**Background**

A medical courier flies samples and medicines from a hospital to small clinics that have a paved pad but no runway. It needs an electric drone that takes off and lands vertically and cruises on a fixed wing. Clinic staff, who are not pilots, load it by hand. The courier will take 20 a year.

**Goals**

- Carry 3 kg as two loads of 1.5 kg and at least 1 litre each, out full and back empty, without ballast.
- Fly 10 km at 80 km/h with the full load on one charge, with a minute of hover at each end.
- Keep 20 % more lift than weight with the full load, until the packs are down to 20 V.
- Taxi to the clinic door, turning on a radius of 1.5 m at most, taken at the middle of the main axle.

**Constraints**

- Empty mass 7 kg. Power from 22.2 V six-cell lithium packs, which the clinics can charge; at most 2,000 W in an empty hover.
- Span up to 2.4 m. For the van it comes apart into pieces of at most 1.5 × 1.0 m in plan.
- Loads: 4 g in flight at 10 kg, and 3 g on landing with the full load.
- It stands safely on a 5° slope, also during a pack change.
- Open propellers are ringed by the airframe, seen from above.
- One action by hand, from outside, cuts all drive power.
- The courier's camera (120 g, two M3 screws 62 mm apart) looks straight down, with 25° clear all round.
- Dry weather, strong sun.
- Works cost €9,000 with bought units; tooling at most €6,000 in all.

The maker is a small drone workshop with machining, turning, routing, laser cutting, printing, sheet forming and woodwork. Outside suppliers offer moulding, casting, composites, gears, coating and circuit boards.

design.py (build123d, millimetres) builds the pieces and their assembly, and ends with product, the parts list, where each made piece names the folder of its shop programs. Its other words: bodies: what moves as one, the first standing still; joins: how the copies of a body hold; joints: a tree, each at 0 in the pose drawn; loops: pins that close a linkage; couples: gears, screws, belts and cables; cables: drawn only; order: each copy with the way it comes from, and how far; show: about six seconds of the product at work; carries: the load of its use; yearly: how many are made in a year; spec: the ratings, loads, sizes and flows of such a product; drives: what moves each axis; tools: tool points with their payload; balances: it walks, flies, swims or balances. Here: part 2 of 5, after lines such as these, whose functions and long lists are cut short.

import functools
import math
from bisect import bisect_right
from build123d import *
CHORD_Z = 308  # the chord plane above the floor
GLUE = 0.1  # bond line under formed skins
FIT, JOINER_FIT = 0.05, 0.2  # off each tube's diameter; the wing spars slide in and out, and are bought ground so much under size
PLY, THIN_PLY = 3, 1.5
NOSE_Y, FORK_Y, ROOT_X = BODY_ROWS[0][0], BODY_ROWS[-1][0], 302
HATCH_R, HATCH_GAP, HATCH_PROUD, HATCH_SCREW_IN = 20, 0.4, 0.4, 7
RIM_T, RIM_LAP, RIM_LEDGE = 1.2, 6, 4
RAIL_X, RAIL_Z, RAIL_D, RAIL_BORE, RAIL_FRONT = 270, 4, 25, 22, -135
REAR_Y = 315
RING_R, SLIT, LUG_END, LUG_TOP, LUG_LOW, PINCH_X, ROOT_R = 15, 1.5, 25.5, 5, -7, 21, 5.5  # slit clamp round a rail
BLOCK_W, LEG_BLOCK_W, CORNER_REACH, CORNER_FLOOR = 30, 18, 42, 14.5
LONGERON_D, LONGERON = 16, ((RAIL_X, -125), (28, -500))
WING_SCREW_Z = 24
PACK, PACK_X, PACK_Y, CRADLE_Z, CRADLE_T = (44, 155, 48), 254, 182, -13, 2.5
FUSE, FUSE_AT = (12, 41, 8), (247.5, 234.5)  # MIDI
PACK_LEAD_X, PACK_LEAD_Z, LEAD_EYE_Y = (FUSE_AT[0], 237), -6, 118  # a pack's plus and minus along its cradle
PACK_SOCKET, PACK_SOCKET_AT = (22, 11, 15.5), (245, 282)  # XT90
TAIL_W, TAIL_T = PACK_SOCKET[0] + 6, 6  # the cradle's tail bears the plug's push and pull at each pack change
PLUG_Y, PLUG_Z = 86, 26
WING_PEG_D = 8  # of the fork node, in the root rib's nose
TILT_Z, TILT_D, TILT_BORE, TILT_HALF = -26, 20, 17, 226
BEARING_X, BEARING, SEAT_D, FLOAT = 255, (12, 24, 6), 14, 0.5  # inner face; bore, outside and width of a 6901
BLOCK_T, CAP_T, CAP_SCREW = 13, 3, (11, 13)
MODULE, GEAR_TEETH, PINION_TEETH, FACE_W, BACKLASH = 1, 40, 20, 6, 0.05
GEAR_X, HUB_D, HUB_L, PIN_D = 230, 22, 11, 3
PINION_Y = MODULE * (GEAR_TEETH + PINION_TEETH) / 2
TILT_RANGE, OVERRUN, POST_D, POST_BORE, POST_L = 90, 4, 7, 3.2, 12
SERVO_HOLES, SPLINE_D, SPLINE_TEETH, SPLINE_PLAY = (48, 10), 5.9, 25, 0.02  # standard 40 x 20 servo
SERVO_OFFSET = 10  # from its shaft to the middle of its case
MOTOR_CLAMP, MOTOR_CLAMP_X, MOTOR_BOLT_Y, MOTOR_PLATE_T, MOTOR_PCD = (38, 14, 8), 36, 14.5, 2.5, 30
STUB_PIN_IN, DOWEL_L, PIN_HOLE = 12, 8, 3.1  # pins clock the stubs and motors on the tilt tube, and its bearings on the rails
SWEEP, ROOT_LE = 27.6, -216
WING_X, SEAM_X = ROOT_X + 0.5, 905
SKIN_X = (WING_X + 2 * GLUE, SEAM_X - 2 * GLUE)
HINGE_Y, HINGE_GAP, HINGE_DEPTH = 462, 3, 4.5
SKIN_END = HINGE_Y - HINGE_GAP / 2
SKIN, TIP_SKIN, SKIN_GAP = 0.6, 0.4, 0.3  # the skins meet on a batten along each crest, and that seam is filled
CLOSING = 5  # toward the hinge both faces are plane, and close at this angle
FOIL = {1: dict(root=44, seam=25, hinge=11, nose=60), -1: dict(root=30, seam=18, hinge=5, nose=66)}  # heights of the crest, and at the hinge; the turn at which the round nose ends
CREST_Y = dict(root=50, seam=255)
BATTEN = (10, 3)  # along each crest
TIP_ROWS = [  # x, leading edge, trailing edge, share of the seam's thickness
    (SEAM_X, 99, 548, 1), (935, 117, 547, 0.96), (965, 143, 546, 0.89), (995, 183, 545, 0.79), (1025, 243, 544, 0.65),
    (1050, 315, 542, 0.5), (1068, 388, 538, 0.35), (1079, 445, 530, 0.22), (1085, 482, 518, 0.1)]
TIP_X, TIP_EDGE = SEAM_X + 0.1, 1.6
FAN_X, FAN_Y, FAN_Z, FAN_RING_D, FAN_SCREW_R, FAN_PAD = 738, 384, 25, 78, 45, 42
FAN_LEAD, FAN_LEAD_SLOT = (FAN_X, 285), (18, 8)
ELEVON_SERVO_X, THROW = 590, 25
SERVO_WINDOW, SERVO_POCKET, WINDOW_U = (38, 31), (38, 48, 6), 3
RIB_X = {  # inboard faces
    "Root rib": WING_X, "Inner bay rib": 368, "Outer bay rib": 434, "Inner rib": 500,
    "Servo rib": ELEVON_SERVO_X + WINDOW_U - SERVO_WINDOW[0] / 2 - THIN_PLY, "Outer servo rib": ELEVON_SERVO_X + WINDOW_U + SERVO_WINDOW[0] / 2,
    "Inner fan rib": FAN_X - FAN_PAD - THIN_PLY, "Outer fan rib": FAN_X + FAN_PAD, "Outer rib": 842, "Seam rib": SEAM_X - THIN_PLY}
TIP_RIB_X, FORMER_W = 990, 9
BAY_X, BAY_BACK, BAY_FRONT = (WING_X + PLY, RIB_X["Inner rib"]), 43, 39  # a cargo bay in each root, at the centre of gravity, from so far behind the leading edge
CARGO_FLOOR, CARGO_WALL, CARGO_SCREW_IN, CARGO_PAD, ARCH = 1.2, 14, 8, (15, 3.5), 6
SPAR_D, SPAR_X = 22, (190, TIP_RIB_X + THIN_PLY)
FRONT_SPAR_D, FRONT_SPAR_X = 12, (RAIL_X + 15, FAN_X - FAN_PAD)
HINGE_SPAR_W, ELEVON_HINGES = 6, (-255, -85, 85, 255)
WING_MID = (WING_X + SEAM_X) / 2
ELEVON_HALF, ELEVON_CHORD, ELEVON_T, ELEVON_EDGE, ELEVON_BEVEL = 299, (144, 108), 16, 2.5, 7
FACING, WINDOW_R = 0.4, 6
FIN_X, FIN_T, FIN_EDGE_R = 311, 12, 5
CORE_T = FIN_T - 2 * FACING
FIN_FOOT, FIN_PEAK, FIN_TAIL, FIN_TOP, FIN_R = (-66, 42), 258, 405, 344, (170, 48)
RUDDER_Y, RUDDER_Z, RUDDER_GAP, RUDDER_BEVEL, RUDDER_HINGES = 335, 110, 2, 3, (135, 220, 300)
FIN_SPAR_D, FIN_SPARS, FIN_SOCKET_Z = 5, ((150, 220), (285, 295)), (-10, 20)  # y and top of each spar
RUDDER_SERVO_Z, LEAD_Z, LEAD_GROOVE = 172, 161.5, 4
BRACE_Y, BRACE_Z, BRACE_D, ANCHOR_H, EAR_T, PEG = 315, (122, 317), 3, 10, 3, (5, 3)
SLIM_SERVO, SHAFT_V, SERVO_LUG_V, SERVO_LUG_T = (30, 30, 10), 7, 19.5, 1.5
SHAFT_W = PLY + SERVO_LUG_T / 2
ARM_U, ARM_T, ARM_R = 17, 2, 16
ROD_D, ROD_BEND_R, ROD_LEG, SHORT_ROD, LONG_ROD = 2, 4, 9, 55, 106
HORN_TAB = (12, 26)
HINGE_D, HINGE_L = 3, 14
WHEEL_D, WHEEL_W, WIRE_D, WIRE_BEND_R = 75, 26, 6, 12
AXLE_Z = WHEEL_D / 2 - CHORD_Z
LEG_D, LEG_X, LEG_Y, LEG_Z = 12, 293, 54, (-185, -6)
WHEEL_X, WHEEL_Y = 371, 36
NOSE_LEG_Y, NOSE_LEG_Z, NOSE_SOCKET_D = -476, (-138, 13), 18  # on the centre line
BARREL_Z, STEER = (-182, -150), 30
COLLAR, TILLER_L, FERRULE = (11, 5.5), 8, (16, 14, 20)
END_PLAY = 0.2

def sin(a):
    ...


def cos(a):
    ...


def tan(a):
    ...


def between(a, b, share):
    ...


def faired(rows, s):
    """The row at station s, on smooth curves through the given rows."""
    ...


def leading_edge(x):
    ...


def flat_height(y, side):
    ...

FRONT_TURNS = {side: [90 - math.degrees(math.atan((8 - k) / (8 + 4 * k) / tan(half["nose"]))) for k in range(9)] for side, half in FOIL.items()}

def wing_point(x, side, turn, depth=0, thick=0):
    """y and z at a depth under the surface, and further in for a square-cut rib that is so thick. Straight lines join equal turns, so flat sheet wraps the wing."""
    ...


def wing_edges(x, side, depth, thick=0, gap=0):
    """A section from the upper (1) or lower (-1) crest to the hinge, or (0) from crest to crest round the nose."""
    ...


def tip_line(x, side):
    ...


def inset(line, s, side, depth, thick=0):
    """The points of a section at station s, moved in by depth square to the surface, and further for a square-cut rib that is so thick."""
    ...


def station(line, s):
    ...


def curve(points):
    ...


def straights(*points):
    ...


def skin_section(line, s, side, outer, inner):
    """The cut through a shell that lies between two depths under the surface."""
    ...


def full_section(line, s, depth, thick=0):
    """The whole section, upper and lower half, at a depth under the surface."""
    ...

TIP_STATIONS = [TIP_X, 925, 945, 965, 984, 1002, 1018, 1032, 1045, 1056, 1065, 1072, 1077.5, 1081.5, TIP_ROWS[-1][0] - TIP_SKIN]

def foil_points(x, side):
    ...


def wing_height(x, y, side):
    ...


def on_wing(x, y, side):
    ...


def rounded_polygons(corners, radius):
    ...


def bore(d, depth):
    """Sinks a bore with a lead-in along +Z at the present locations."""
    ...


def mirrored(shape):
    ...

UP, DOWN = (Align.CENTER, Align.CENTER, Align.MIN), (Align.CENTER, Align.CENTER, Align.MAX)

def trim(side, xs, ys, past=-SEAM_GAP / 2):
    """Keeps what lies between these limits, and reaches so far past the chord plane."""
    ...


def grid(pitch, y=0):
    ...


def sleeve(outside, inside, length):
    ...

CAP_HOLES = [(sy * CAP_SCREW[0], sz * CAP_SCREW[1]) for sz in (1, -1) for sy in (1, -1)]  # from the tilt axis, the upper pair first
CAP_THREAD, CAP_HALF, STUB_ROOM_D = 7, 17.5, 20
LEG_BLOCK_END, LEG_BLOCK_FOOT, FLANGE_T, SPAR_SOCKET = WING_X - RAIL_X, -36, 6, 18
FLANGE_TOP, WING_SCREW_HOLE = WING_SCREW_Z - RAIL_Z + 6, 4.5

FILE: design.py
def make_left_battery_cradle():
    """Three rings on the rail, the pack's plate under them, a strip over them, and the lug of the rear wing screw; a tail holds the pack's socket."""
    floor, reach, rings, tail = CRADLE_Z - RAIL_Z, PACK[1] / 2, (-72, 0, 72), PACK_Y - PACK_SOCKET_AT[1]
    on_floor = (Align.CENTER, Align.MIN, Align.CENTER)
    with BuildPart() as part:
        with Locations(*[(0, 0, z) for z in rings]):
            Cylinder(RING_R, 11)
            with Locations((0, floor, 0)):
                Box(16, 8, 11, align=on_floor)
        with Locations((PACK_X - RAIL_X, floor, 0)):
            Box(PACK[0], CRADLE_T, 2 * reach + 1, align=on_floor)
            with Locations(*[(0, CRADLE_T, s * (reach + 0.5 + CRADLE_T / 2)) for s in (1, -1)]):  # lips at the pack's ends
                Box(PACK[0] - 16, 12, CRADLE_T, align=(Align.CENTER, Align.MAX, Align.CENTER))
        with BuildSketch(Plane.XZ.offset(-floor)) as sketch:  # the tail runs round the fuse into the rear ring
            inner, outer = (PACK_SOCKET_AT[0] - RAIL_X + s * TAIL_W / 2 for s in (-1, 1))
            fuse_x, fuse_z = FUSE_AT[0] + FUSE[0] / 2 + 1.5 - RAIL_X, PACK_Y - FUSE_AT[1] - FUSE[1] / 2 - 1.5
            tip, neck, root = tail - PACK_SOCKET[1], tail + PACK_SOCKET[1], rings[0] + 5
            Polygon((inner, tip), (outer, tip), (outer, neck), (0, -reach - CRADLE_T), (0, root), (fuse_x, root), (fuse_x, fuse_z), (inner, fuse_z), align=None)
            fillet([sketch.vertices().sort_by_distance(corner)[0] for corner in ((outer, neck), (fuse_x, fuse_z))], 3)
        extrude(amount=-TAIL_T)
        with Locations((PACK_SOCKET_AT[0] - RAIL_X, floor, tail)):
            Box(PACK_SOCKET[0] + 0.2, TAIL_T, PACK_SOCKET[1] + 0.2, align=on_floor, mode=Mode.SUBTRACT)
        with Locations((-3, RING_R - 1.2, PACK_Y - LEAD_EYE_Y)):  # an eye on the strip keeps the leads from the blades
            Box(18, 10, 5, align=on_floor)
            Box(14, 8, 5, align=on_floor, mode=Mode.SUBTRACT)
        with Locations((-3, RING_R - 1.2, 0)):
            Box(22, 1.6, 2 * reach, align=on_floor)
        with BuildSketch():
            end, top = LEG_BLOCK_END, FLANGE_TOP
            Polygon((8, -8), (end, 0), (end, top), (end - FLANGE_T, top), (end - FLANGE_T, 11), (8, 11), align=None)
        extrude(amount=5.5, both=True)
        Cylinder(RAIL_D / 2 + 0.1, -2 * tip, mode=Mode.SUBTRACT)
        with Locations(Plane((end, WING_SCREW_Z - RAIL_Z, 0), z_dir=(-1, 0, 0))):
            Cylinder(WING_SCREW_HOLE / 2, FLANGE_T, align=UP, mode=Mode.SUBTRACT)
        with Locations(*[(PACK_X - RAIL_X - 6, floor, z) for z in (0, 56)]):
            Box(22, 10, 18, mode=Mode.SUBTRACT)
    return part.part


def make_right_battery_cradle():
    return mirrored(make_left_battery_cradle())


# ---- Tilt drive: Z along the tilt axis, outward

STUB_PLUG, STUB_HOLLOW, END_THREAD = 25, (12, 22), 10
STUB_END = {"drive": BEARING[2] - 0.2, "encoder": 10.3}
PIN_Z = GEAR_X + HUB_L / 2 - BEARING_X
MAGNET = (6, 2.5)
FINGER_TURN = math.degrees(math.atan2(CAP_SCREW[1], CAP_SCREW[0])) - 90 - TILT_RANGE / 2


def stub_profile(kind):
    """Radius and z from the plug to the bearing's end; z = 0 at the bearing's inner face."""
    tube, hub, shoulder = TILT_HALF - BEARING_X, GEAR_X - BEARING_X, 0 if kind == "drive" else -FLOAT
    plug, seat, journal = (TILT_BORE - 0.1) / 2, (SEAT_D - 0.02) / 2, (BEARING[0] - 0.01) / 2  # g6 in the bearing
    return [(plug - 0.5, tube - STUB_PLUG), (plug, tube - STUB_PLUG + 0.5), (plug, tube), (TILT_D / 2, tube), (TILT_D / 2, hub), (seat, hub),
            (seat, shoulder - 0.3), (seat - 0.3, shoulder), (journal, shoulder), (journal, STUB_END[kind] - 0.4), (journal - 0.4, STUB_END[kind])]


def stub_pin(kind):
    """The pin through the tube, which clocks the stub."""
    turn = FINGER_TURN if kind == "encoder" else 0
    return Plane((0, 0, TILT_HALF - STUB_PIN_IN - BEARING_X), z_dir=(sin(turn), cos(turn), 0))


def stub(kind):
    profile = stub_profile(kind)
    with BuildPart() as part:
        with BuildSketch(Plane.XZ):
            Polygon((0, profile[0][1]), *profile, (0, profile[-1][1]), align=None)
        revolve(axis=Axis.Z)
        with Locations((0, 0, profile[0][1])):
            Cylinder(STUB_HOLLOW[0] / 2, STUB_HOLLOW[1], align=UP, mode=Mode.SUBTRACT)
        with Locations(Plane((0, 0, PIN_Z), z_dir=(0, 1, 0)), stub_pin(kind)):
            Cylinder(PIN_D / 2, TILT_D, mode=Mode.SUBTRACT)
        with Locations((0, 0, STUB_END[kind])):
            if kind == "drive":
                Cylinder(2, END_THREAD, align=DOWN, mode=Mode.SUBTRACT)
                Cylinder(1.65, END_THREAD + 3, align=DOWN, mode=Mode.SUBTRACT)
            else:
                Cylinder(MAGNET[0] / 2 + 0.05, MAGNET[1], align=DOWN, mode=Mode.SUBTRACT)
    return part.part


def make_drive_stub():
    return stub("drive")


def make_encoder_stub():
    return stub("encoder")


END_WASHER, PINION_WASHER = (15, 4.5, 2), (10, 3.2, 1.5)


def make_end_washer():
    return sleeve(*END_WASHER)


def make_pinion_washer():
    return sleeve(*PINION_WASHER)


def make_stop_post():
    return sleeve(POST_D, POST_BORE, POST_L)


def gear_outline(teeth):
    """Involute teeth of 20 degrees, the first on +X."""
    pitch, involute = MODULE * teeth / 2, lambda a: math.degrees(math.tan(a) - a)
    base, root, tip = pitch * cos(20), pitch - 1.25 * MODULE, pitch + MODULE
    half = lambda r: math.degrees((math.pi * MODULE - BACKLASH) / 4 / pitch) + involute(math.radians(20)) - involute(math.acos(min(base / r, 1)))
    polar = lambda r, a: (r * cos(a), r * sin(a))
    start, step = max(base, root + 0.2), 360 / teeth
    with BuildSketch() as sketch:
        with BuildLine():
            for k in range(teeth):
                for s in 1, -1:
                    ThreePointArc(*[polar(r, k * step + s * half(r)) for r in (start, (start + tip) / 2, tip)])
                    Line(polar(root, k * step + s * (half(start) + 0.5)), polar(start, k * step + s * half(start)))
                Line(polar(tip, k * step - half(tip)), polar(tip, k * step + half(tip)))
                Line(polar(root, k * step + half(start) + 0.5), polar(root, (k + 1) * step - half(start) - 0.5))
        make_face()
    return sketch.sketch


def pinned_hub(outline):
    with BuildPart() as part:
        Cylinder(HUB_D / 2, HUB_L, align=UP)
        with BuildSketch(Plane.XY.offset(HUB_L)):
            add(outline)
        extrude(amount=FACE_W)
        bore(SEAT_D, HUB_L + FACE_W)
        with Locations(Plane((0, 0, HUB_L / 2), z_dir=(0, 1, 0))):
            Cylinder(PIN_D / 2, HUB_D + 1, mode=Mode.SUBTRACT)
    return part.part


def make_tilt_gear():
    return pinned_hub(gear_outline(GEAR_TEETH))


FINGER_HALF = round(math.hypot(*CAP_SCREW) * sin(90 - TILT_RANGE / 2 - OVERRUN) - POST_D / 2, 1)


def make_stop_arm():
    """Its finger, on +X, meets a post just past each end of the tilt."""
    with BuildSketch() as outline:
        Circle(HUB_D / 2)
        with Locations((9, 0)):
            RectangleRounded(20, 2 * FINGER_HALF, 2)
        fillet([v for v in outline.vertices() if 0 < v.X < HUB_D / 2], 3.5)
    return pinned_hub(outline.sketch)


def spline_points(play):
    """The 25-tooth spline of a standard servo."""
    return [((r := SPLINE_D / 2 + play - 0.3 * (k % 2)) * cos(a := 180 * k / SPLINE_TEETH), r * sin(a)) for k in range(2 * SPLINE_TEETH)]


def make_tilt_pinion():
    outline = gear_outline(PINION_TEETH)
    with BuildPart() as part:
        with BuildSketch():
            add(outline)
            Polygon(*spline_points(SPLINE_PLAY), align=None, mode=Mode.SUBTRACT)
        extrude(amount=FACE_W)
    return part.part


SERVO_SCREWS = [(PINION_Y + x, y) for x, y in grid(SERVO_HOLES[::-1], -SERVO_OFFSET)]


def cap(servo):
    """Keeps a bearing's outer ring; on the drive side it carries the servo too. X aft and Y up from the tilt axis."""
    with BuildPart() as part:
        with BuildSketch() as sketch:
            Rectangle(BLOCK_W + 1, 2 * CAP_HALF)
            if servo:
                Polygon((0, -CAP_HALF), (PINION_Y - 14, -40), (PINION_Y + 14, -40), (PINION_Y + 14, CAP_HALF), (0, CAP_HALF), align=None)
            fillet(sketch.vertices(), 3)
            Circle(STUB_ROOM_D / 2 + 0.5, mode=Mode.SUBTRACT)
            with Locations(*CAP_HOLES):
                Circle(1.7, mode=Mode.SUBTRACT)
            if servo:
                with Locations((PINION_Y, -SERVO_OFFSET)):
                    Rectangle(20.4, 40.4, mode=Mode.SUBTRACT)
                with Locations(*SERVO_SCREWS):
                    Circle(1.5, mode=Mode.SUBTRACT)
        extrude(amount=CAP_T)
    return part.part


def make_servo_bracket():
    return cap(True)


def make_bearing_cap():
    return cap(False)


ENCODER_SIZE, ENCODER_MID, PCB = (30, 34), -10, 1.6  # its middle lies under the tilt axis


def make_encoder_board():
    with BuildPart() as part:
        with BuildSketch():
            with Locations((0, ENCODER_MID)):
                RectangleRounded(*ENCODER_SIZE, 2)
            with Locations(*CAP_HOLES[2:]):
                Circle(1.6, mode=Mode.SUBTRACT)
        extrude(amount=PCB)
    return part.part


MOTOR_SCREWS = [(MOTOR_PCD / 2 * cos(a), MOTOR_PCD / 2 * sin(a)) for a in (45, 135, 225, 315)]
MOTOR_BOLTS = grid((2 * MOTOR_CLAMP_X, 2 * MOTOR_BOLT_Y))


def motor_clamp_outline():
    with BuildSketch() as sketch:
        RectangleRounded(MOTOR_CLAMP[0], 2 * MOTOR_CLAMP[1], 1)
    return sketch.face()


def make_motor_clamp():
    """A slit collar between the two motor plates; their bolts draw it shut."""
    outline, (width, height, thick) = motor_clamp_outline(), MOTOR_CLAMP
    with BuildPart() as part:
        extrude(outline, thick / 2, both=True)
        Box(width, SLIT, thick, align=(Align.MIN, Align.CENTER, Align.CENTER), mode=Mode.SUBTRACT)
        with Locations(*[Plane((0, 0, s * thick / 2), z_dir=(0, 0, -s)) for s in (1, -1)]):
            bore(TILT_D, thick)
        with Locations(*[Plane((s * MOTOR_BOLT_Y, 0, 0), z_dir=(0, 1, 0)) for s in (1, -1)]):
            Cylinder(1.7, 2 * height, mode=Mode.SUBTRACT)
        with Locations(Plane((0, 0, 0), z_dir=(0, 1, 0))):
            Cylinder(PIN_D / 2, height, align=UP, mode=Mode.SUBTRACT)
    return part.part


def make_motor_plate():
    with BuildPart() as part:
        with BuildSketch():
            RectangleRounded(2 * MOTOR_CLAMP_X + 10, MOTOR_CLAMP[0] + 2, 5)
            Circle(7, mode=Mode.SUBTRACT)
            with Locations(*MOTOR_SCREWS):
                Circle(2.25, mode=Mode.SUBTRACT)
            with Locations(*MOTOR_BOLTS):
                Circle(1.7, mode=Mode.SUBTRACT)
            with Locations((25, 0), (-25, 0)):
                SlotOverall(24, 10, rotation=90, mode=Mode.SUBTRACT)
        extrude(amount=MOTOR_PLATE_T)
    return part.part


# ---- Linkages

class Linkage:
    """A servo, its rod and the surface that it moves. The origin lies on the surface, over the hinge, in line with the servo's middle."""

    def __init__(self, origin, u, v, w, depth, rod):
        self.origin, self.u, self.v, self.w, self.depth, self.rod = Vector(origin), Vector(u), Vector(v), Vector(w), depth, rod
        self.servo_v = -rod - SHAFT_V
        self.normal = self.u.cross(self.v)

    def point(self, u, v, w):
        return self.origin + self.u * u + self.v * v + self.w * w

    def lying(self, u, v, w, thick=0):
        """The place of a piece with X along u and Y along v, which fills w to w + thick."""
        return at(self.point(u, v, w + thick * (self.normal.dot(self.w) < 0)), self.normal, self.u)

    def hinge(self, u):
        return self.lying(u, 0, -self.depth)


def at(point, z=(0, 0, 1), x=None):
    """A place in the airframe."""
    return Location(Plane(origin=Vector(point) + Vector(0, 0, CHORD_Z), x_dir=x, z_dir=z))


SIDES = (1, -1)
AFT, ABOVE = Vector(0, cos(CLOSING), -sin(CLOSING)), Vector(0, sin(CLOSING), cos(CLOSING))
PIN_W = SHAFT_W + ARM_R
TILLER_Z = BARREL_Z[0] - END_PLAY
ELEVON_LINKS = [Linkage((s * ELEVON_SERVO_X, HINGE_Y + 0.4, FOIL[1]["hinge"] + 0.05), (s, 0, 0), AFT, ABOVE, HINGE_DEPTH, SHORT_ROD) for s in SIDES]
RUDDER_LINKS = [Linkage((s * (FIN_X - FIN_T / 2), RUDDER_Y, RUDDER_SERVO_Z), (0, 0, 1), (0, 1, 0), (-s, 0, 0), FIN_T / 2, LONG_ROD) for s in SIDES]
NOSE_LINK = Linkage((-PLY / 2, NOSE_LEG_Y, TILLER_Z - TILLER_L + ARM_T + ARM_U), (0, 0, -1), (0, -1, 0), (1, 0, 0), -PLY / 2, SHORT_ROD)
SURFACE_LINKS = ELEVON_LINKS + RUDDER_LINKS
LINKS = SURFACE_LINKS + [NOSE_LINK]


def make_servo_plate():
    with BuildPart() as part:
        with BuildSketch():
            with Locations((WINDOW_U, 0)):
                RectangleRounded(52, 62, 4)
                Rectangle(*SERVO_WINDOW, mode=Mode.SUBTRACT)
            with Locations((0, SERVO_LUG_V), (0, -SERVO_LUG_V)):
                Circle(1.2, mode=Mode.SUBTRACT)
        extrude(amount=PLY)
    return part.part


def make_horn_plate():
    with BuildPart() as part:
        with BuildSketch() as sketch:
            Polygon((-26, 6), (26, 6), (0, 66), align=None)
            fillet(sketch.vertices(), 3)
            with Locations((0, sum(HORN_TAB) / 2)):
                Rectangle(ARM_T + 0.2, HORN_TAB[1] - HORN_TAB[0] + 0.2, mode=Mode.SUBTRACT)
        extrude(amount=PLY)
    return part.part


def make_horn():
    """X aft from the hinge, Y out of the surface."""
    a, b = HORN_TAB
    with BuildPart() as part:
        with BuildSketch():
            Polygon((a, 0.2), (b, 0.2), (b, PLY), (b + 4, PLY), (b + 4, PLY + 1.5), (2, PIN_W + 3), (-3, PIN_W - 2), (a - 4, PLY), (a, PLY), align=None)
            with Locations((0, PIN_W)):
                Circle(4)
                Circle(ROD_D / 2 + 0.05, mode=Mode.SUBTRACT)
        extrude(amount=ARM_T)
    return part.part


def wire(points, d, radius):
    with BuildPart() as part:
        with BuildLine():
            FilletPolyline(*points, radius=radius)
        with BuildSketch(Plane(points[0], z_dir=Vector(points[1]) - Vector(points[0]))):
            Circle(d / 2)
        sweep()
    return part.part


def rod_path(length):
    return [(-ROD_LEG, 0, 0), (0, 0, 0), (0, -length, 0), (-ROD_LEG, -length, 0)]


def make_short_push_rod():
    return wire(rod_path(SHORT_ROD), ROD_D, ROD_BEND_R)


def make_long_push_rod():
    return wire(rod_path(LONG_ROD), ROD_D, ROD_BEND_R)


# ---- Wing

def bay_corners(inside):
    """Of the left cargo bay, seen from above."""
    a, b = BAY_X[0] + inside, BAY_X[1] - inside
    return [(x, leading_edge(x) + BAY_FRONT + inside / cos(SWEEP)) for x in (a, b)] + [(x, BAY_BACK - inside) for x in (b, a)]


def bay_outline(inside):
    """Of the notch in the nose skin, or of the tray in it; both reach the root."""
    front, rear = bay_corners(inside)[1:3]
    with BuildSketch() as sketch:
        Polygon((SKIN_X[0], front[1] - (front[0] - SKIN_X[0]) * tan(SWEEP)), front, rear, (SKIN_X[0], rear[1]), align=None)
        fillet(sketch.vertices().group_by(Axis.X)[-1], RIM_LAP + CARGO_SCREW_IN - inside)
    return sketch.sketch


SERVO_Y = ELEVON_LINKS[0].point(0, ELEVON_LINKS[0].servo_v, 0).Y
CARGO_SCREWS = [on_wing(x, y, -1) for x, y in bay_corners(RIM_LAP + CARGO_SCREW_IN)]


def skin_openings(side):
    """What is cut out of a left wing skin, seen from above."""
    if not side:
        return bay_outline(RIM_LAP)
    with BuildSketch() as sketch:
        with Locations((FAN_X, FAN_Y)):
            Circle(FAN_RING_D / 2 + 0.3)
            if side > 0:
                SlotOverall(2 * FAN_SCREW_R + 8.6, 8.6, rotation=90)
        if side > 0:
            with Locations((ELEVON_SERVO_X + WINDOW_U, SERVO_Y)):
                RectangleRounded(SERVO_WINDOW[0] + 2 * THIN_PLY + 1, SERVO_POCKET[1], 2)
            with Locations(FAN_LEAD):
                SlotOverall(*FAN_LEAD_SLOT, rotation=90)
            with Locations(*[(FIN_X - 1.2, y) for y, _ in FIN_SPARS]):
                SlotOverall(9, FIN_SPAR_D + 1)
    return sketch.sketch


def wing_sheet(side):
    """The curved part is lofted; behind it a rear skin is plane."""
    with BuildPart() as part:
        for x in SKIN_X:
            a, b = (wing_edges(x, side, depth, gap=SKIN_GAP)[:1 if side else 3] for depth in (0, SKIN))
            with BuildSketch(Plane.YZ.offset(x)):
                add(Face(Wire([*a, *straights(a[-1] @ 1, b[-1] @ 1), *b, *straights(b[0] @ 0, a[0] @ 0)])))
        loft(ruled=True)
        if side:
            (a, b), (d, c) = ([Plane.YZ.offset(x).from_local_coords(wing_edges(x, side, 0)[1] @ end) for end in (0, 1)] for x in SKIN_X)
            extrude(Face(Wire(straights(a, b, c, d, a))), SKIN, dir=(0, -sin(CLOSING), -side * cos(CLOSING)))
    return part.part


@functools.cache
def wing_skin(side):
    sheet, openings = wing_sheet(side), skin_openings(side)
    with BuildPart() as part:
        add(sheet)
        extrude(openings, 100, dir=(0, 0, side or -1), mode=Mode.SUBTRACT)
    return part.part


@functools.cache
def tip_shell(side):
    sections = [skin_section(tip_line, x, side, 0, TIP_SKIN) for x in TIP_STATIONS]
    rim = inset(tip_line, TIP_STATIONS[-1], side, 0)
    end = station(tip_line, TIP_STATIONS[-1]) * Face(Wire([curve(rim), *straights(rim[-1], (rim[-1][0] + 0.2, 0), rim[0])]))
    with BuildPart() as part:
        loft(sections)
        extrude(end, TIP_SKIN, dir=(1, 0, 0))
        trim(side, (ROOT_X, 2 * SEAM_X), (0, 2 * HINGE_Y))
    return part.part


def make_left_nose_skin():
    return wing_skin(0)


def make_right_nose_skin():
    return mirrored(wing_skin(0))


def make_left_upper_skin():
    return wing_skin(1)


def make_left_lower_skin():
    return wing_skin(-1)


def make_right_upper_skin():
    return mirrored(wing_skin(1))


def make_right_lower_skin():
    return mirrored(wing_skin(-1))


def make_left_upper_tip():
    return tip_shell(1)


def make_left_lower_tip():
    return tip_shell(-1)


def make_right_upper_tip():
    return mirrored(tip_shell(1))


def make_right_lower_tip():
    return mirrored(tip_shell(-1))


WING_SCREW_Y = (LEG_Y, PACK_Y)
SOCKET, RIB_RIM = (24, 9, 14), 5.5
BAY_RIBS, SERVO_RIBS, FAN_RIBS = ("Inner bay rib", "Outer bay rib"), ("Servo rib", "Outer servo rib"), ("Inner fan rib", "Outer fan rib")


def rib_windows(x, first, last, *posts):
    """From y to y, between posts that are given by their y and half width; each leaves a rim."""
    ends = [first, *[y + s * half for y, half in sorted(posts) for s in (-1, 1)], last]
    gaps = [(a, b + RIB_RIM, math.ceil((b - a) / 85)) for a, b in zip(ends[::2], ends[1::2]) if b - a > 20]
    spans = [(a + (b - a) * k / n, a + (b - a) * (k + 1) / n - RIB_RIM) for a, b, n in gaps for k in range(n)]
    return rounded_polygons([[(y, side * (wing_height(x, y, side) - RIB_RIM)) for y, side in ((a, -1), (b, -1), (b, 1), (a, 1))] for a, b in spans], 3)


CREST_SWEEP = math.degrees(math.atan2(CREST_Y["seam"] - CREST_Y["root"], SEAM_X - ROOT_X))


def rib(name):
    """X aft, Y up."""
    thick, in_bay = PLY if name == "Root rib" else THIN_PLY, BAY_X[0] < RIB_X[name] < BAY_X[1]
    x, end = RIB_X[name] + thick / 2, SKIN_END - HINGE_SPAR_W
    nose, upper, lower = (wing_edges(x, side, SKIN + GLUE, thick) for side in (0, 1, -1))
    crests = [wing_point(x, side, 90, SKIN + GLUE, thick) for side in SIDES]
    spars = [(REAR_Y, SPAR_D), (LEG_Y, FRONT_SPAR_D)][:1 + (x < FRONT_SPAR_X[1])]
    posts = [(crests[0][0], 8), *[(y, d / 2 + 6) for y, d in spars], *[(SERVO_Y, 35)] * (name in SERVO_RIBS), *[(FAN_Y, 16)] * (name in FAN_RIBS)]
    if name == "Root rib":
        posts = [(LONGERON[0][1], 12), (155, 178)]
    windows = rib_windows(x, BAY_BACK if in_bay else leading_edge(x) + 16, 435, *posts)
    with BuildPart() as part:
        with BuildSketch():
            add(Face(Wire([*nose, *upper, *straights(upper[-1] @ 1, lower[-1] @ 1), *lower])))
            with Locations((end, 0)):
                Rectangle(200, 200, align=(Align.MIN, Align.CENTER), mode=Mode.SUBTRACT)
            add(windows, mode=Mode.SUBTRACT)
            for y, d in spars:
                with Locations((y, RAIL_Z)):
                    Circle((d - JOINER_FIT + GLUE) / 2, mode=Mode.SUBTRACT)
            if name not in ("Root rib", "Seam rib"):
                with Locations(*crests):
                    Rectangle(BATTEN[0] / cos(CREST_SWEEP) + thick * tan(CREST_SWEEP) + 0.2, 2 * (BATTEN[1] + GLUE), mode=Mode.SUBTRACT)
            if name == "Root rib":
                with Locations(*[(y, WING_SCREW_Z) for y in WING_SCREW_Y]):
                    Circle(3, mode=Mode.SUBTRACT)
                with Locations((PLUG_Y, PLUG_Z)):
                    Rectangle(SOCKET[0] + 0.2, SOCKET[1] + 0.2, mode=Mode.SUBTRACT)
                with Locations((LONGERON[0][1], RAIL_Z)):
                    Circle(WING_PEG_D / 2 + 0.15, mode=Mode.SUBTRACT)
            if in_bay:  # over the bay only an arch is left
                arch, back = [wing_point(x, 1, turn, SKIN + ARCH) for turn in FRONT_TURNS[1]], BAY_BACK + THIN_PLY
                under = Face(Wire([curve(arch), *straights(arch[-1], (arch[-1][0], -50), (ROOT_LE, -50), (ROOT_LE, arch[0][1]), arch[0])]))
                add(under & Pos(back, 0) * Rectangle(400, 200, align=(Align.MAX, Align.CENTER), mode=Mode.PRIVATE), mode=Mode.SUBTRACT)
            if name in SERVO_RIBS:  # a land stands through the skin's window, and carries the servo plate
                a, b = (SERVO_Y + s * (SERVO_POCKET[1] / 2 - 2) for s in (-1, 1))
                Polygon((a, 0), (b, 0), (b, flat_height(b, 1)), (a, flat_height(a, 1)), align=None)
        extrude(amount=thick)
    return part.part


def make_root_rib():
    return rib("Root rib")


def make_inner_bay_rib():
    return rib("Inner bay rib")


def make_outer_bay_rib():
    return rib("Outer bay rib")


def make_inner_rib():
    return rib("Inner rib")


def make_servo_rib():
    return rib("Servo rib")


def make_outer_servo_rib():
    return rib("Outer servo rib")


def make_inner_fan_rib():
    return rib("Inner fan rib")


def make_outer_fan_rib():
    return rib("Outer fan rib")


def make_outer_rib():
    return rib("Outer rib")


def make_seam_rib():
    return rib("Seam rib")


def former_edge(inside):
    """x and y round a tip, so far inside its shells at the former's faces; it is the room that the former's corners have."""
    rims = [(x, foil_points(x, -1)) for x in (TIP_X + PLY + GLUE, *TIP_STATIONS[1:-2])]
    nose = [(x, next(y for y, z in points if z > THIN_PLY / 2 + 0.35) + inside * math.hypot(1, faired(TIP_ROWS, x + 0.5)[1] - faired(TIP_ROWS, x - 0.5)[1])) for x, points in rims]
    return nose, [(x, points[-1][0] - inside - 0.3) for x, points in rims]


def make_tip_former():
    """Lies in the chord plane, and backs the seam all round the tip."""
    (nose, tail), (inner_nose, inner_tail) = former_edge(TIP_SKIN + GLUE), (edge[:-3] for edge in former_edge(FORMER_W))
    with BuildPart() as part:
        with BuildSketch():
            add(Face(Wire([curve(nose), *straights(nose[-1], tail[-1]), curve(tail), *straights(tail[0], inner_tail[0]), curve(inner_tail),
                           *straights(inner_tail[-1], inner_nose[-1]), curve(inner_nose), *straights(inner_nose[0], nose[0])])))
        extrude(amount=THIN_PLY)
    return part.part


def tip_rib(x, thick, first, last, windows):
    x += thick / 2
    outline = full_section(tip_line, x, TIP_SKIN + GLUE, thick)
    with BuildPart() as part:
        with BuildSketch():
            add(outline)
            with Locations((first, 0)):
                Rectangle(last - first, 200, align=(Align.MIN, Align.CENTER), mode=Mode.INTERSECT)
            add(windows, mode=Mode.SUBTRACT)
            with Locations((REAR_Y, RAIL_Z)):
                Circle((SPAR_D - JOINER_FIT + GLUE) / 2, mode=Mode.SUBTRACT)
        extrude(amount=thick)
    return part.part


def make_tip_rib():
    return tip_rib(TIP_X, PLY, 0, TIP_ROWS[0][2] - 3, rib_windows(TIP_X + PLY, 118, 455, (REAR_Y, 17)))


def make_outer_tip_rib():
    """Stands between the former's arms, on the spar's end."""
    x, (nose, tail) = TIP_RIB_X + THIN_PLY, map(curve, former_edge(FORMER_W))
    first, last = (min((edge @ (k / 2000) for k in range(2001)), key=lambda p: abs(p.X - x)).Y for edge in (nose, tail))
    return tip_rib(TIP_RIB_X, THIN_PLY, first + GLUE, last - GLUE, rib_windows(x, first + 14, 445, (REAR_Y, 17)))


BATTEN_X = (BAY_X[0] + GLUE, RIB_X["Seam rib"] - GLUE)


def batten_plane(side):
    """Under the middle of the left wing's upper or lower batten."""
    a, b = (Vector(x, *wing_point(x, side, 90, SKIN + GLUE + BATTEN[1] / 2)) for x in BATTEN_X)
    return Plane((a + b) / 2, b - a, (b - a).cross(Vector(0, 1, 0))).offset(-BATTEN[1] / 2)


BATTEN_L = (BATTEN_X[1] - BATTEN_X[0]) / cos(CREST_SWEEP)


def make_batten():
    with BuildPart() as part:
        with BuildSketch():
            Polygon(*[(end * BATTEN_L / 2 + s * BATTEN[0] / 2 * tan(CREST_SWEEP), s * BATTEN[0] / 2) for end, s in ((-1, -1), (1, -1), (1, 1), (-1, 1))], align=None)
        extrude(amount=BATTEN[1])
    return part.part


def make_bay_web():
    """The bay's rear wall, which closes the torsion box behind it. X along the span, Y up."""
    stations = [BAY_X[0] + (BAY_X[1] - BAY_X[0]) * k / 6 for k in range(7)]
    upper, lower = ([(x, side * (wing_height(x, BAY_BACK, side) - SKIN - GLUE)) for x in stations] for side in SIDES)
    with BuildPart() as part:
        with BuildSketch():
            add(Face(Wire([curve(upper), *straights(upper[-1], lower[-1]), curve(lower), *straights(lower[0], upper[0])])))
            with Locations(*[(x := RIB_X[name] + THIN_PLY / 2, wing_height(x, BAY_BACK, 1)) for name in BAY_RIBS]):
                Rectangle(THIN_PLY + 0.2, 2 * (SKIN + ARCH + 0.2), mode=Mode.SUBTRACT)
        extrude(amount=THIN_PLY)
    return part.part


def bay_floor(outline, outer, inner):
    """A slab that follows the wing's underside between two heights over it, cut to an outline."""
    with BuildPart() as part:
        for x in ROOT_X, SEAM_X:
            a, b = ([(y, z + lift) for y, z in (wing_point(x, -1, turn) for turn in FRONT_TURNS[-1])] for lift in (outer, inner))
            with BuildSketch(Plane.YZ.offset(x)):
                add(Face(Wire([curve(a), *straights(a[-1], b[-1]), curve(b), *straights(b[0], a[0])])))
        loft(ruled=True)
        extrude(outline, 100, both=True, mode=Mode.INTERSECT)
    return part.part


def bay_mouth(inside):
    """What the rim's ledge and its four bosses leave clear."""
    with BuildSketch() as sketch:
        Polygon(*bay_corners(RIM_LAP + RIM_LEDGE + inside), align=None)
        with Locations(*[(plane.origin.X, plane.origin.Y) for plane in CARGO_SCREWS]):
            Circle(CARGO_SCREW_IN + 1 + inside, mode=Mode.SUBTRACT)
    return sketch.sketch


@functools.cache
def make_left_bay_rim():
    """Bonded inside the nose skin, and by two flanges to the ribs; the tray is screwed to the inserts in its bosses."""
    whole, low = Polygon(*bay_corners(GLUE), align=None), SKIN + 0.05
    flanges = whole - Pos(sum(BAY_X) / 2, 0) * Rectangle(BAY_X[1] - BAY_X[0] - 2 * (GLUE + 1), 600)
    pads = (whole - bay_mouth(0.5)) & Sketch([Pos(plane.origin.X, plane.origin.Y) * Circle(CARGO_PAD[0]) for plane in CARGO_SCREWS])
    slabs = [bay_floor(whole - bay_mouth(0), low, low + RIM_T), bay_floor(flanges, low + RIM_T / 2, low + 9), bay_floor(pads, low + RIM_T / 2, low + CARGO_PAD[1])]
    with BuildPart() as part:
        add(slabs)
        with Locations(*[plane.offset(-low - RIM_T / 2) for plane in CARGO_SCREWS]):
            Cylinder(5, 6.5, align=DOWN)
            Cylinder(2, 14, mode=Mode.SUBTRACT)
    return part.part


def make_right_bay_rim():
    return mirrored(make_left_bay_rim())


@functools.cache
def make_left_cargo_tray():
    """Is loaded on the bench, and shuts the bay from below."""
    inside, ribs = bay_mouth(2), [Pos(RIB_X[name], 0) * Rectangle(CARGO_FLOOR, 600) for name in BAY_RIBS]
    slabs = [bay_floor(bay_outline(RIM_LAP + HATCH_GAP), SKIN - CARGO_FLOOR, SKIN), bay_floor(bay_mouth(1) - inside, 0, CARGO_WALL),
             *[bay_floor(bay_mouth(1.5) & line, 0, 5) for line in ribs]]
    with BuildPart() as part:
        add(slabs)
        with Locations(*[plane.offset(CARGO_FLOOR - SKIN - 0.1) for plane in CARGO_SCREWS]):
            Cylinder(3.2, 2, align=UP, mode=Mode.SUBTRACT)
            Cylinder(1.6, 6, mode=Mode.SUBTRACT)
    return part.part


def make_right_cargo_tray():
    return mirrored(make_left_cargo_tray())


def hinge_spar_section():
    """y and z."""
    return [(y, side * (flat_height(y, side) - SKIN - GLUE)) for y, side in ((SKIN_END - HINGE_SPAR_W, -1), (SKIN_END, -1), (SKIN_END, 1), (SKIN_END - HINGE_SPAR_W, 1))]


def hinge_spar_holes():
    axis = ELEVON_LINKS[0].point(0, 0, -HINGE_DEPTH)
    return [Vector(x, axis.Y, axis.Z) for x in ELEVON_HINGES]


def make_hinge_spar():
    with BuildPart() as part:
        with BuildSketch(Plane.YZ):
            Polygon(*hinge_spar_section(), align=None)
        extrude(amount=(SEAM_X - WING_X) / 2, both=True)
        with Locations(*[Plane(point, z_dir=-AFT) for point in hinge_spar_holes()]):
            Cylinder(HINGE_D / 2, HINGE_L, align=UP, mode=Mode.SUBTRACT)
    return part.part


def make_fan_ring():
    """Lines the hole of a wing fan, and is bonded between two ribs."""
    belly = Plane((0, 0, -flat_height(FAN_Y, -1)), z_dir=(0, sin(CLOSING), -cos(CLOSING)))
    with BuildPart() as part:
        with Locations((0, 0, FAN_Z)):
            Cylinder(FAN_RING_D / 2, 50, align=DOWN)
            with BuildSketch(Plane.XY.offset(FAN_Z)):
                SlotOverall(2 * FAN_SCREW_R + 8, 8, rotation=90)
            extrude(amount=-16)
        with Locations((0, 0, 2)):
            Box(2 * FAN_PAD, 20, 14)
        Cylinder(37.2, 100, mode=Mode.SUBTRACT)
        with Locations((0, FAN_SCREW_R, FAN_Z), (0, -FAN_SCREW_R, FAN_Z)):
            Cylinder(0.9, 20, align=DOWN, mode=Mode.SUBTRACT)
        with Locations(belly):
            Box(200, 200, 40, align=UP, mode=Mode.SUBTRACT)
    return part.part


def make_lead_plate():
    with BuildPart() as part:
        with BuildSketch():
            with Locations((0, 10)):
                RectangleRounded(28, 46, 4)
            SlotOverall(*FAN_LEAD_SLOT, rotation=90, mode=Mode.SUBTRACT)
        extrude(amount=1.5)
    return part.part


def facing(outline):
    with BuildPart() as part:
        with BuildSketch():
            add(outline)
        extrude(amount=FACING)
    return part.part

def elevon_section(chord):
    """Of the core, from its upper face; the lower face is one plane, so that the outer end is thinner."""
    edge = ELEVON_EDGE - 2 * FACING
    low = edge + (ELEVON_T - ELEVON_EDGE) * (chord - ELEVON_BEVEL) / (ELEVON_CHORD[0] - ELEVON_BEVEL)
    return [(HINGE_GAP / 2, 0), (HINGE_GAP / 2, FACING - 6.5), (ELEVON_BEVEL, -low), (chord, -edge), (chord, 0)]


def elevon_chord(x):
    return sum(ELEVON_CHORD) / 2 - x * (ELEVON_CHORD[0] - ELEVON_CHORD[1]) / 2 / ELEVON_HALF


def elevon_windows():
    """The core stays whole along both edges, and under the horn"""
    horn = ELEVON_SERVO_X + ARM_U - WING_MID
    spans = [(a + (b - a + 7) * k / 3, a + (b - a + 7) * (k + 1) / 3 - 7) for a, b in ((8 - ELEVON_HALF, horn - 22), (horn + 24, ELEVON_HALF - 8)) for k in range(3)]
    return rounded_polygons([[(a, 20), (b, 20), (b, elevon_chord(b) - 16), (a, elevon_chord(a) - 16)] for a, b in spans], WINDOW_R)


@functools.cache
def elevon_blank():
    with BuildPart() as part:
        for s, chord in zip((-1, 1), ELEVON_CHORD):
            with BuildSketch(Plane.YZ.offset(s * ELEVON_HALF)):
                Polygon(*elevon_section(chord), align=None)
        loft(ruled=True)
    return part.part


@functools.cache
def make_left_elevon():
    blank, windows = elevon_blank(), elevon_windows()
    with BuildPart() as part:
        add(blank)
        extrude(windows, -ELEVON_T, mode=Mode.SUBTRACT)
        with Locations(*[Plane((x, HINGE_GAP / 2, FACING - HINGE_DEPTH), z_dir=(0, 1, 0)) for x in ELEVON_HINGES]):
            Cylinder(HINGE_D / 2, HINGE_L + 1, align=UP, mode=Mode.SUBTRACT)
    return part.part


def make_right_elevon():
    return mirrored(make_left_elevon())


def elevon_face(side):
    """The plane of the left core's upper or lower face, facing out, and its corners there."""
    a, b, c, d = [Vector(s * ELEVON_HALF, *elevon_section(ELEVON_CHORD[s > 0])[k]) for s, k in zip((-1, 1, 1, -1), (0, 0, 4, 4) if side > 0 else (3, 3, 2, 2))]
    plane = Plane(a, b - a, (b - a).cross(d - a))
    return plane, [tuple(plane.to_local_coords(p))[:2] for p in (a, b, c, d)]


def make_upper_elevon_skin():
    return facing(Polygon(*elevon_face(1)[1], align=None))


def make_lower_elevon_skin():
    return facing(Polygon(*elevon_face(-1)[1], align=None))


# ---- Fins: X aft, Y up, Z toward the left wing

def fin_outline():
    """Fin and rudder together, running on under the wing's surface."""
    foot = between(FIN_FOOT, (FIN_PEAK, FIN_TOP), -0.2)
    with BuildSketch() as sketch:
        Polygon(foot, (FIN_TAIL, foot[1]), (FIN_TAIL, FIN_TOP), (FIN_PEAK, FIN_TOP), align=None)
        for corner, radius in zip((FIN_PEAK, FIN_TAIL), FIN_R):
            fillet(sketch.vertices().sort_by_distance((corner, FIN_TOP))[0], radius)
    return sketch.sketch


@functools.cache
def fin_blank():
    outline = fin_outline()
    with BuildPart() as part:
        extrude(outline, CORE_T / 2, both=True)
        fillet([e for e in part.edges() if abs(e.center().Z) > CORE_T / 2 - 0.1 and e.center().Y > 0], FIN_EDGE_R)
    return part.part


def fin_base():
    """All under the wing's upper surface."""
    line = [(y, wing_height(FIN_X - FIN_T / 2, y, 1) + GLUE) for y in range(-150, 451, 30)]
    return Face(Wire([curve(line), *straights(line[-1], (line[-1][0], -50), (line[0][0], -50), line[0])]))


RUDDER_SERVO_Y = RUDDER_Y + RUDDER_LINKS[0].servo_v
FIN_WINDOWS = [  # in the cores, clear of spars, servo, hinges and edges
    [(-36, 53), (57, 53), (57, 140)], [(63, 53), (142, 48), (142, 219), (63, 146)], [(158, 47), (277, 37), (277, 93), (158, 93)],
    [(158, 99), (277, 99), (277, 148), (158, 148)], [(158, 201), (277, 201), (277, 323), (215, 286), (158, 234)], [(293, 35), (395, 26), (395, 100), (293, 100)],
    [(293, 142), (315, 142), (315, 296), (293, 296)]]
RUDDER_WINDOWS = [[(354, 206), (395, 206), (395, 304), (354, 332)], [(354, 118), (395, 118), (395, 170), (354, 170)]]


def fin_recesses():
    """In the inner face, each with its depth under the skin's outside: grooves of the spars, the servo's pocket with the groove of its lead, and the anchors' holes."""
    with BuildSketch() as spars:
        for y, top in FIN_SPARS:
            with Locations((y, (top + FIN_SPAR_D) / 2)):
                SlotOverall(top + FIN_SPAR_D, FIN_SPAR_D + 0.1, rotation=90)
    with BuildSketch() as servo:
        with Locations((RUDDER_SERVO_Y, RUDDER_SERVO_Z + WINDOW_U)):
            RectangleRounded(*SERVO_POCKET[1::-1], 2.5)
    with BuildSketch() as groove:
        with BuildLine(mode=Mode.PRIVATE) as lead:
            FilletPolyline((RUDDER_SERVO_Y, LEAD_Z), (FIN_SPARS[0][0], LEAD_Z), (FIN_SPARS[0][0], LEAD_Z - 20), radius=12)
        SlotArc(lead.wire(), LEAD_GROOVE)
    with BuildSketch() as pegs, Locations(*[(BRACE_Y, z) for z in BRACE_Z]):
        Circle(PEG[0] / 2 + 0.05)
    return [(spars.sketch, (FIN_T + FIN_SPAR_D) / 2), (servo.sketch, SERVO_POCKET[2]), (groove.sketch, SERVO_POCKET[2]), (pegs.sketch, PEG[1])]


def fin_cuts():
    """What the wing and the rudder take from the fin's outline."""
    base = fin_base()
    with BuildSketch() as sketch:
        add(base)
        with Locations((RUDDER_Y - HINGE_GAP / 2, RUDDER_Z - RUDDER_GAP)):
            RectangleRounded(FIN_TAIL, FIN_TAIL, 3.5, align=Align.MIN)
    return sketch.sketch


@functools.cache
def fin_core():
    blank, cuts = fin_blank(), fin_cuts()
    with BuildPart() as part:
        add(blank)
        extrude(cuts, FIN_T, both=True, mode=Mode.SUBTRACT)
    return part.part


def flat_of(core):
    """The flat of its face, inside the rounded edge."""
    return core.faces().sort_by(Axis.Z)[-1].translate((0, 0, -CORE_T / 2))


def make_outer_fin_skin():
    return facing(flat_of(fin_core()))


def make_inner_fin_skin():
    spars, servo, _, pegs = (outline for outline, _ in fin_recesses())
    return facing(flat_of(fin_core()) - spars - servo - pegs)


def fin(s):
    core, recesses, windows = fin_core(), fin_recesses(), rounded_polygons(FIN_WINDOWS, WINDOW_R)
    with BuildPart() as part:
        add(core)
        extrude(windows, FIN_T, both=True, mode=Mode.SUBTRACT)
        for outline, depth in recesses:
            extrude(outline.moved(Pos(0, 0, -s * FIN_T / 2)), depth, dir=(0, 0, s), mode=Mode.SUBTRACT)
        with Locations(*[Plane((RUDDER_Y - HINGE_GAP / 2, z, 0), z_dir=(-1, 0, 0)) for z in RUDDER_HINGES]):
            Cylinder(HINGE_D / 2, HINGE_L + 1, align=UP, mode=Mode.SUBTRACT)
    return part.part


def make_left_fin():
    return fin(1)


def make_right_fin():
    return fin(-1)


@functools.cache
def rudder_core():
    blank, nose = fin_blank(), RUDDER_Y + HINGE_GAP / 2
    reach, flat = FIN_T, FIN_T / 2 - RUDDER_BEVEL
    with BuildPart() as part:
        add(blank)
        with BuildSketch(Plane.XZ.offset(-RUDDER_Z)):
            Polygon((nose, -flat), (nose + reach, -flat - reach), (FIN_TAIL + 5, -flat - reach), (FIN_TAIL + 5, flat + reach), (nose + reach, flat + reach), (nose, flat), align=None)
        extrude(amount=-FIN_TOP, mode=Mode.INTERSECT)
    return part.part


def make_rudder():
    core, windows = rudder_core(), rounded_polygons(RUDDER_WINDOWS, WINDOW_R)
    with BuildPart() as part:
        add(core)
        extrude(windows, FIN_T, both=True, mode=Mode.SUBTRACT)
        with Locations(*[Plane((RUDDER_Y + HINGE_GAP / 2, z, 0), z_dir=(1, 0, 0)) for z in RUDDER_HINGES]):
            Cylinder(HINGE_D / 2, HINGE_L + 1, align=UP, mode=Mode.SUBTRACT)
    return part.part


def make_rudder_skin():
    return facing(flat_of(rudder_core()))


def make_fin_socket():
    """On the root rib, round the foot of a fin's spar"""
    low, top = FIN_SOCKET_Z
    back = WING_X + PLY - FIN_X
    with BuildPart() as part:
        with BuildSketch(Plane.XY.offset(low - 2)):
            Circle(FIN_SPAR_D / 2 + 2)
            Polygon((back, -9), (back + 1.5, -9), (0, -3), (0, 3), (back + 1.5, 9), (back, 9), align=None)
        extrude(amount=top - low + 2)
        with Locations(Plane.XY.offset(top).reverse()):
            bore(FIN_SPAR_D + 0.2, top - low)
    return part.part


def make_brace_anchor():
    """Z out of the fin, Y along the screw."""
    with BuildPart() as part:
        Cylinder(7, 2, align=UP)
        Cylinder(PEG[0] / 2, PEG[1] - 0.2, align=DOWN)
        with BuildSketch(Plane.XZ):
            Rectangle(8, ANCHOR_H, align=(Align.CENTER, Align.MIN))
            with Locations((0, ANCHOR_H)):
                Circle(4)
                Circle(1.1, mode=Mode.SUBTRACT)
        extrude(amount=EAR_T / 2, both=True)
    return part.part


EYE_FLOOR = 9


def make_brace_eye():
    """X along the brace, Z along the screw."""
    with BuildPart() as part:
        Cylinder(3.5, EAR_T)
        Box(EYE_FLOOR, 4, EAR_T, align=(Align.MIN, Align.CENTER, Align.CENTER))
        with Locations(Plane.YZ.offset(EYE_FLOOR - 1.5)):
            Cylinder(2.7, 14, align=UP)
        with Locations(Plane.YZ.offset(EYE_FLOOR)):
            Cylinder(BRACE_D / 2 + 0.1, 14, align=UP, mode=Mode.SUBTRACT)
        Cylinder(1.1, EAR_T, mode=Mode.SUBTRACT)
    return part.part


# ---- Landing gear

AXLE_REACH = WHEEL_W / 2 + END_PLAY + COLLAR[1]
WIRE_TOP = LEG_Z[0] + FERRULE[2] - 4
NOSE_WIRE = [(0, 0, BARREL_Z[1] + COLLAR[1] + 2), (0, 0, -202), (-32, 0, -224), (-32, 0, AXLE_Z), (AXLE_REACH + 2, 0, AXLE_Z)]


def main_wire_path(s):
    out, ahead = WHEEL_X - LEG_X, WHEEL_Y - LEG_Y
    return [(0, 0, WIRE_TOP), (0, 0, LEG_Z[0] - FERRULE[1] - 10), (s * (out - AXLE_REACH - 7), ahead, AXLE_Z), (s * (out + AXLE_REACH + 2), ahead, AXLE_Z)]


def make_left_wheel_wire():
    return wire(main_wire_path(1), WIRE_D, WIRE_BEND_R)


def make_right_wheel_wire():
    return wire(main_wire_path(-1), WIRE_D, WIRE_BEND_R)


def make_nose_wheel_wire():
    return wire(NOSE_WIRE, WIRE_D, WIRE_BEND_R)


WIRE_BORE = WIRE_D + 0.1


def ferrule_profile():
    d, head, spigot = FERRULE
    plug = (LEG_D - 2.1) / 2
    return [(d / 2 - 1, -head), (d / 2, 1 - head), (d / 2, -0.5), (d / 2 - 0.5, 0), (plug, 0), (plug, spigot - 0.5), (plug - 0.5, spigot)]


def make_leg_ferrule():
    profile = ferrule_profile()
    with BuildPart() as part:
        with BuildSketch(Plane.XZ):
            Polygon((0, profile[0][1]), *profile, (0, profile[-1][1]), align=None)
        revolve(axis=Axis.Z)
        with Locations((0, 0, WIRE_TOP - LEG_Z[0])):
            Cylinder(WIRE_BORE / 2, 50, align=DOWN, mode=Mode.SUBTRACT)
        with Locations(Plane((0, 0, -FERRULE[1] / 2), z_dir=(1, 0, 0))):
            Cylinder(1.5, FERRULE[0], align=UP, mode=Mode.SUBTRACT)
    return part.part


def make_collar():
    blank = sleeve(COLLAR[0], WIRE_BORE, COLLAR[1])
    with BuildPart() as part:
        add(blank)
        with Locations(Plane((0, 0, COLLAR[1] / 2), z_dir=(1, 0, 0))):
            Cylinder(1.5, COLLAR[0], align=UP, mode=Mode.SUBTRACT)
    return part.part


TILLER_R, TILLER_SCREW_Z = PIN_W + NOSE_LINK.depth, 5


def make_tiller():
    with BuildPart() as part:
        Cylinder(COLLAR[0] / 2, TILLER_L, align=UP)
        with BuildSketch() as arm:
            Circle(COLLAR[0] / 2)
            with Locations((TILLER_R / 2 + 1, 0)):
                SlotOverall(TILLER_R + 6, 8)
            fillet([v for v in arm.vertices() if 0 < v.X < COLLAR[0] / 2], 3.5)
        extrude(amount=ARM_T)
        Cylinder(WIRE_BORE / 2, TILLER_L, align=UP, mode=Mode.SUBTRACT)
        with Locations((TILLER_R, 0)):
            Cylinder(ROD_D / 2 + 0.05, ARM_T, align=UP, mode=Mode.SUBTRACT)
        with Locations(Plane((0, 0, TILLER_SCREW_Z), z_dir=(-1, 0, 0))):
            Cylinder(1.5, COLLAR[0], align=UP, mode=Mode.SUBTRACT)
    return part.part


STEER_BORE = WIRE_D + 0.2
BARREL_D, CUP_D, BARREL_TAPER = 13, LEG_D + 6, 16  # the barrel widens to the cup that takes the leg


def make_steering_head():
    """On the foot of the nose leg: the wire's bearing, and a web behind it for the servo."""
    low, top = BARREL_Z
    y, z = -NOSE_LINK.servo_v, NOSE_LINK.origin.Z
    with BuildPart() as part:
        with Locations((0, 0, low)):
            Cylinder(BARREL_D / 2, top - low, align=UP)
        with Locations((0, 0, top - 3)):
            Cone(BARREL_D / 2, CUP_D / 2, BARREL_TAPER, align=DOWN)
            Cylinder(CUP_D / 2, 40, align=UP)
        with BuildSketch(Plane.YZ):
            Polygon((0, low + 2), (12, low + 2), (y - 26, z - 27), (y + 26, z - 27), (y + 26, z + 21), (0, top + 30), align=None)
            with Locations((y, z - WINDOW_U)):
                Rectangle(*SERVO_WINDOW[::-1], mode=Mode.SUBTRACT)
            with Locations((y + SERVO_LUG_V, z), (y - SERVO_LUG_V, z)):
                Circle(1.2, mode=Mode.SUBTRACT)
            with Locations((22, top - 6)):
                SlotOverall(34, 14, rotation=90, mode=Mode.SUBTRACT)
        extrude(amount=PLY / 2, both=True)
        with Locations(Plane.XY.offset(top + 37).reverse()):
            bore(LEG_D + 0.2, top + 37 - NOSE_LEG_Z[0])
        with Locations((0, 0, top)):
            Cylinder(COLLAR[0] / 2 + 0.3, 40, align=UP, mode=Mode.SUBTRACT)
            Cylinder(COLLAR[0] / 2 + 1.1, COLLAR[1] + 1, align=UP, mode=Mode.SUBTRACT)
            Cylinder(STEER_BORE / 2, 40, align=DOWN, mode=Mode.SUBTRACT)
        with Locations(Plane((0, 0, top + END_PLAY + COLLAR[1] / 2), z_dir=(0, -1, 0))):  # for the key of the collar's screw, in front, clear of the side load
            Cylinder(2.5, 12, align=UP, mode=Mode.SUBTRACT)
    return part.part


# ---- Bought parts, to their outside sizes

def turned(points):
    with BuildPart() as part:
        with BuildSketch(Plane.XZ):
            Polygon(*points, align=None)
        revolve(axis=Axis.Z)
    return part.part


def screw(kind, d, length):
    head, high, key = {("cap", 2): (3.8, 2, 1.5), ("cap", 3): (5.5, 3, 2.5), ("cap", 4): (7, 4, 3), ("button", 3): (5.7, 1.65, 2), ("button", 4): (7.6, 2.2, 2.5),
                       ("tapping", 2.2): (4.2, 1.8, 0), ("tapping", 2.9): (5.5, 2.4, 0), ("set", 3): (3, 0, 1.5)}[kind, d]
    point = (0.1 * d, 0.8 * d) if kind == "tapping" else (0.38 * d, 0.12 * d)
    crown = {"cap": [(head / 2, 0), (head / 2, 0.9 * high), (0.45 * head, high)], "set": [],
             "button": [(head / 2, 0), (head / 2, 0.15 * high), (0.45 * head, 0.45 * high), (0.24 * head, high)],
             "tapping": [(head / 2, 0), (head / 2, 0.55 * high), (0.33 * head, high)]}[kind]
    blank = turned([(0, -length), (point[0], -length), (d / 2, point[1] - length), (d / 2, 0), *crown, (0, high)])
    with BuildPart() as part:
        add(blank)
        with BuildSketch(Plane.XY.offset(high)):
            if key:
                RegularPolygon(key / 2, 6, major_radius=False)
            else:
                Rectangle(head / 2, 0.5)
                Rectangle(0.5, head / 2)
        extrude(amount=-0.55 * high or -1.2, mode=Mode.SUBTRACT)
    return part.part


def nut(d, flats, high, insert=0):
    with BuildPart() as part:
        with BuildSketch():
            RegularPolygon(flats / 2, 6, major_radius=False)
        extrude(amount=high)
        if insert:
            with Locations((0, 0, high)):
                Cone(0.47 * flats, 0.4 * flats, insert, align=UP)
        Cylinder(d / 2, high + insert, align=UP, mode=Mode.SUBTRACT)
    return part.part


def bearing_ring(seat, back, seal=None):
    """The radii of its chamfered seat, of its other side, and of the seals that the outer ring carries."""
    half = [(seat, 0.3), (seat + math.copysign(0.3, back - seat), 0), (back, 0), *([(back, 0.3), (seal, 0.3)] if seal else [])]
    return turned(half + [(r, BEARING[2] - z) for r, z in half[::-1]])


def spring_pin(length):
    r = PIN_D / 2 + 0.04  # as it springs out against its hole
    return turned([(0.9, 0), (1.2, 0), (r, 0.6), (r, length - 0.6), (1.2, length), (0.9, length)])


def flanged_insert(d, length):
    """Through plywood, its flange on the far side."""
    r = d / 2 + 0.98
    return turned([(d / 2, 0), (r, 0), (r, PLY), (d + 2, PLY), (d + 2, PLY + 1), (r, PLY + 1), (r, length), (d / 2, length)])


def make_hatch_insert():
    return turned([(1.5, 0), (2, 0), (2, -6), (1.5, -6)])
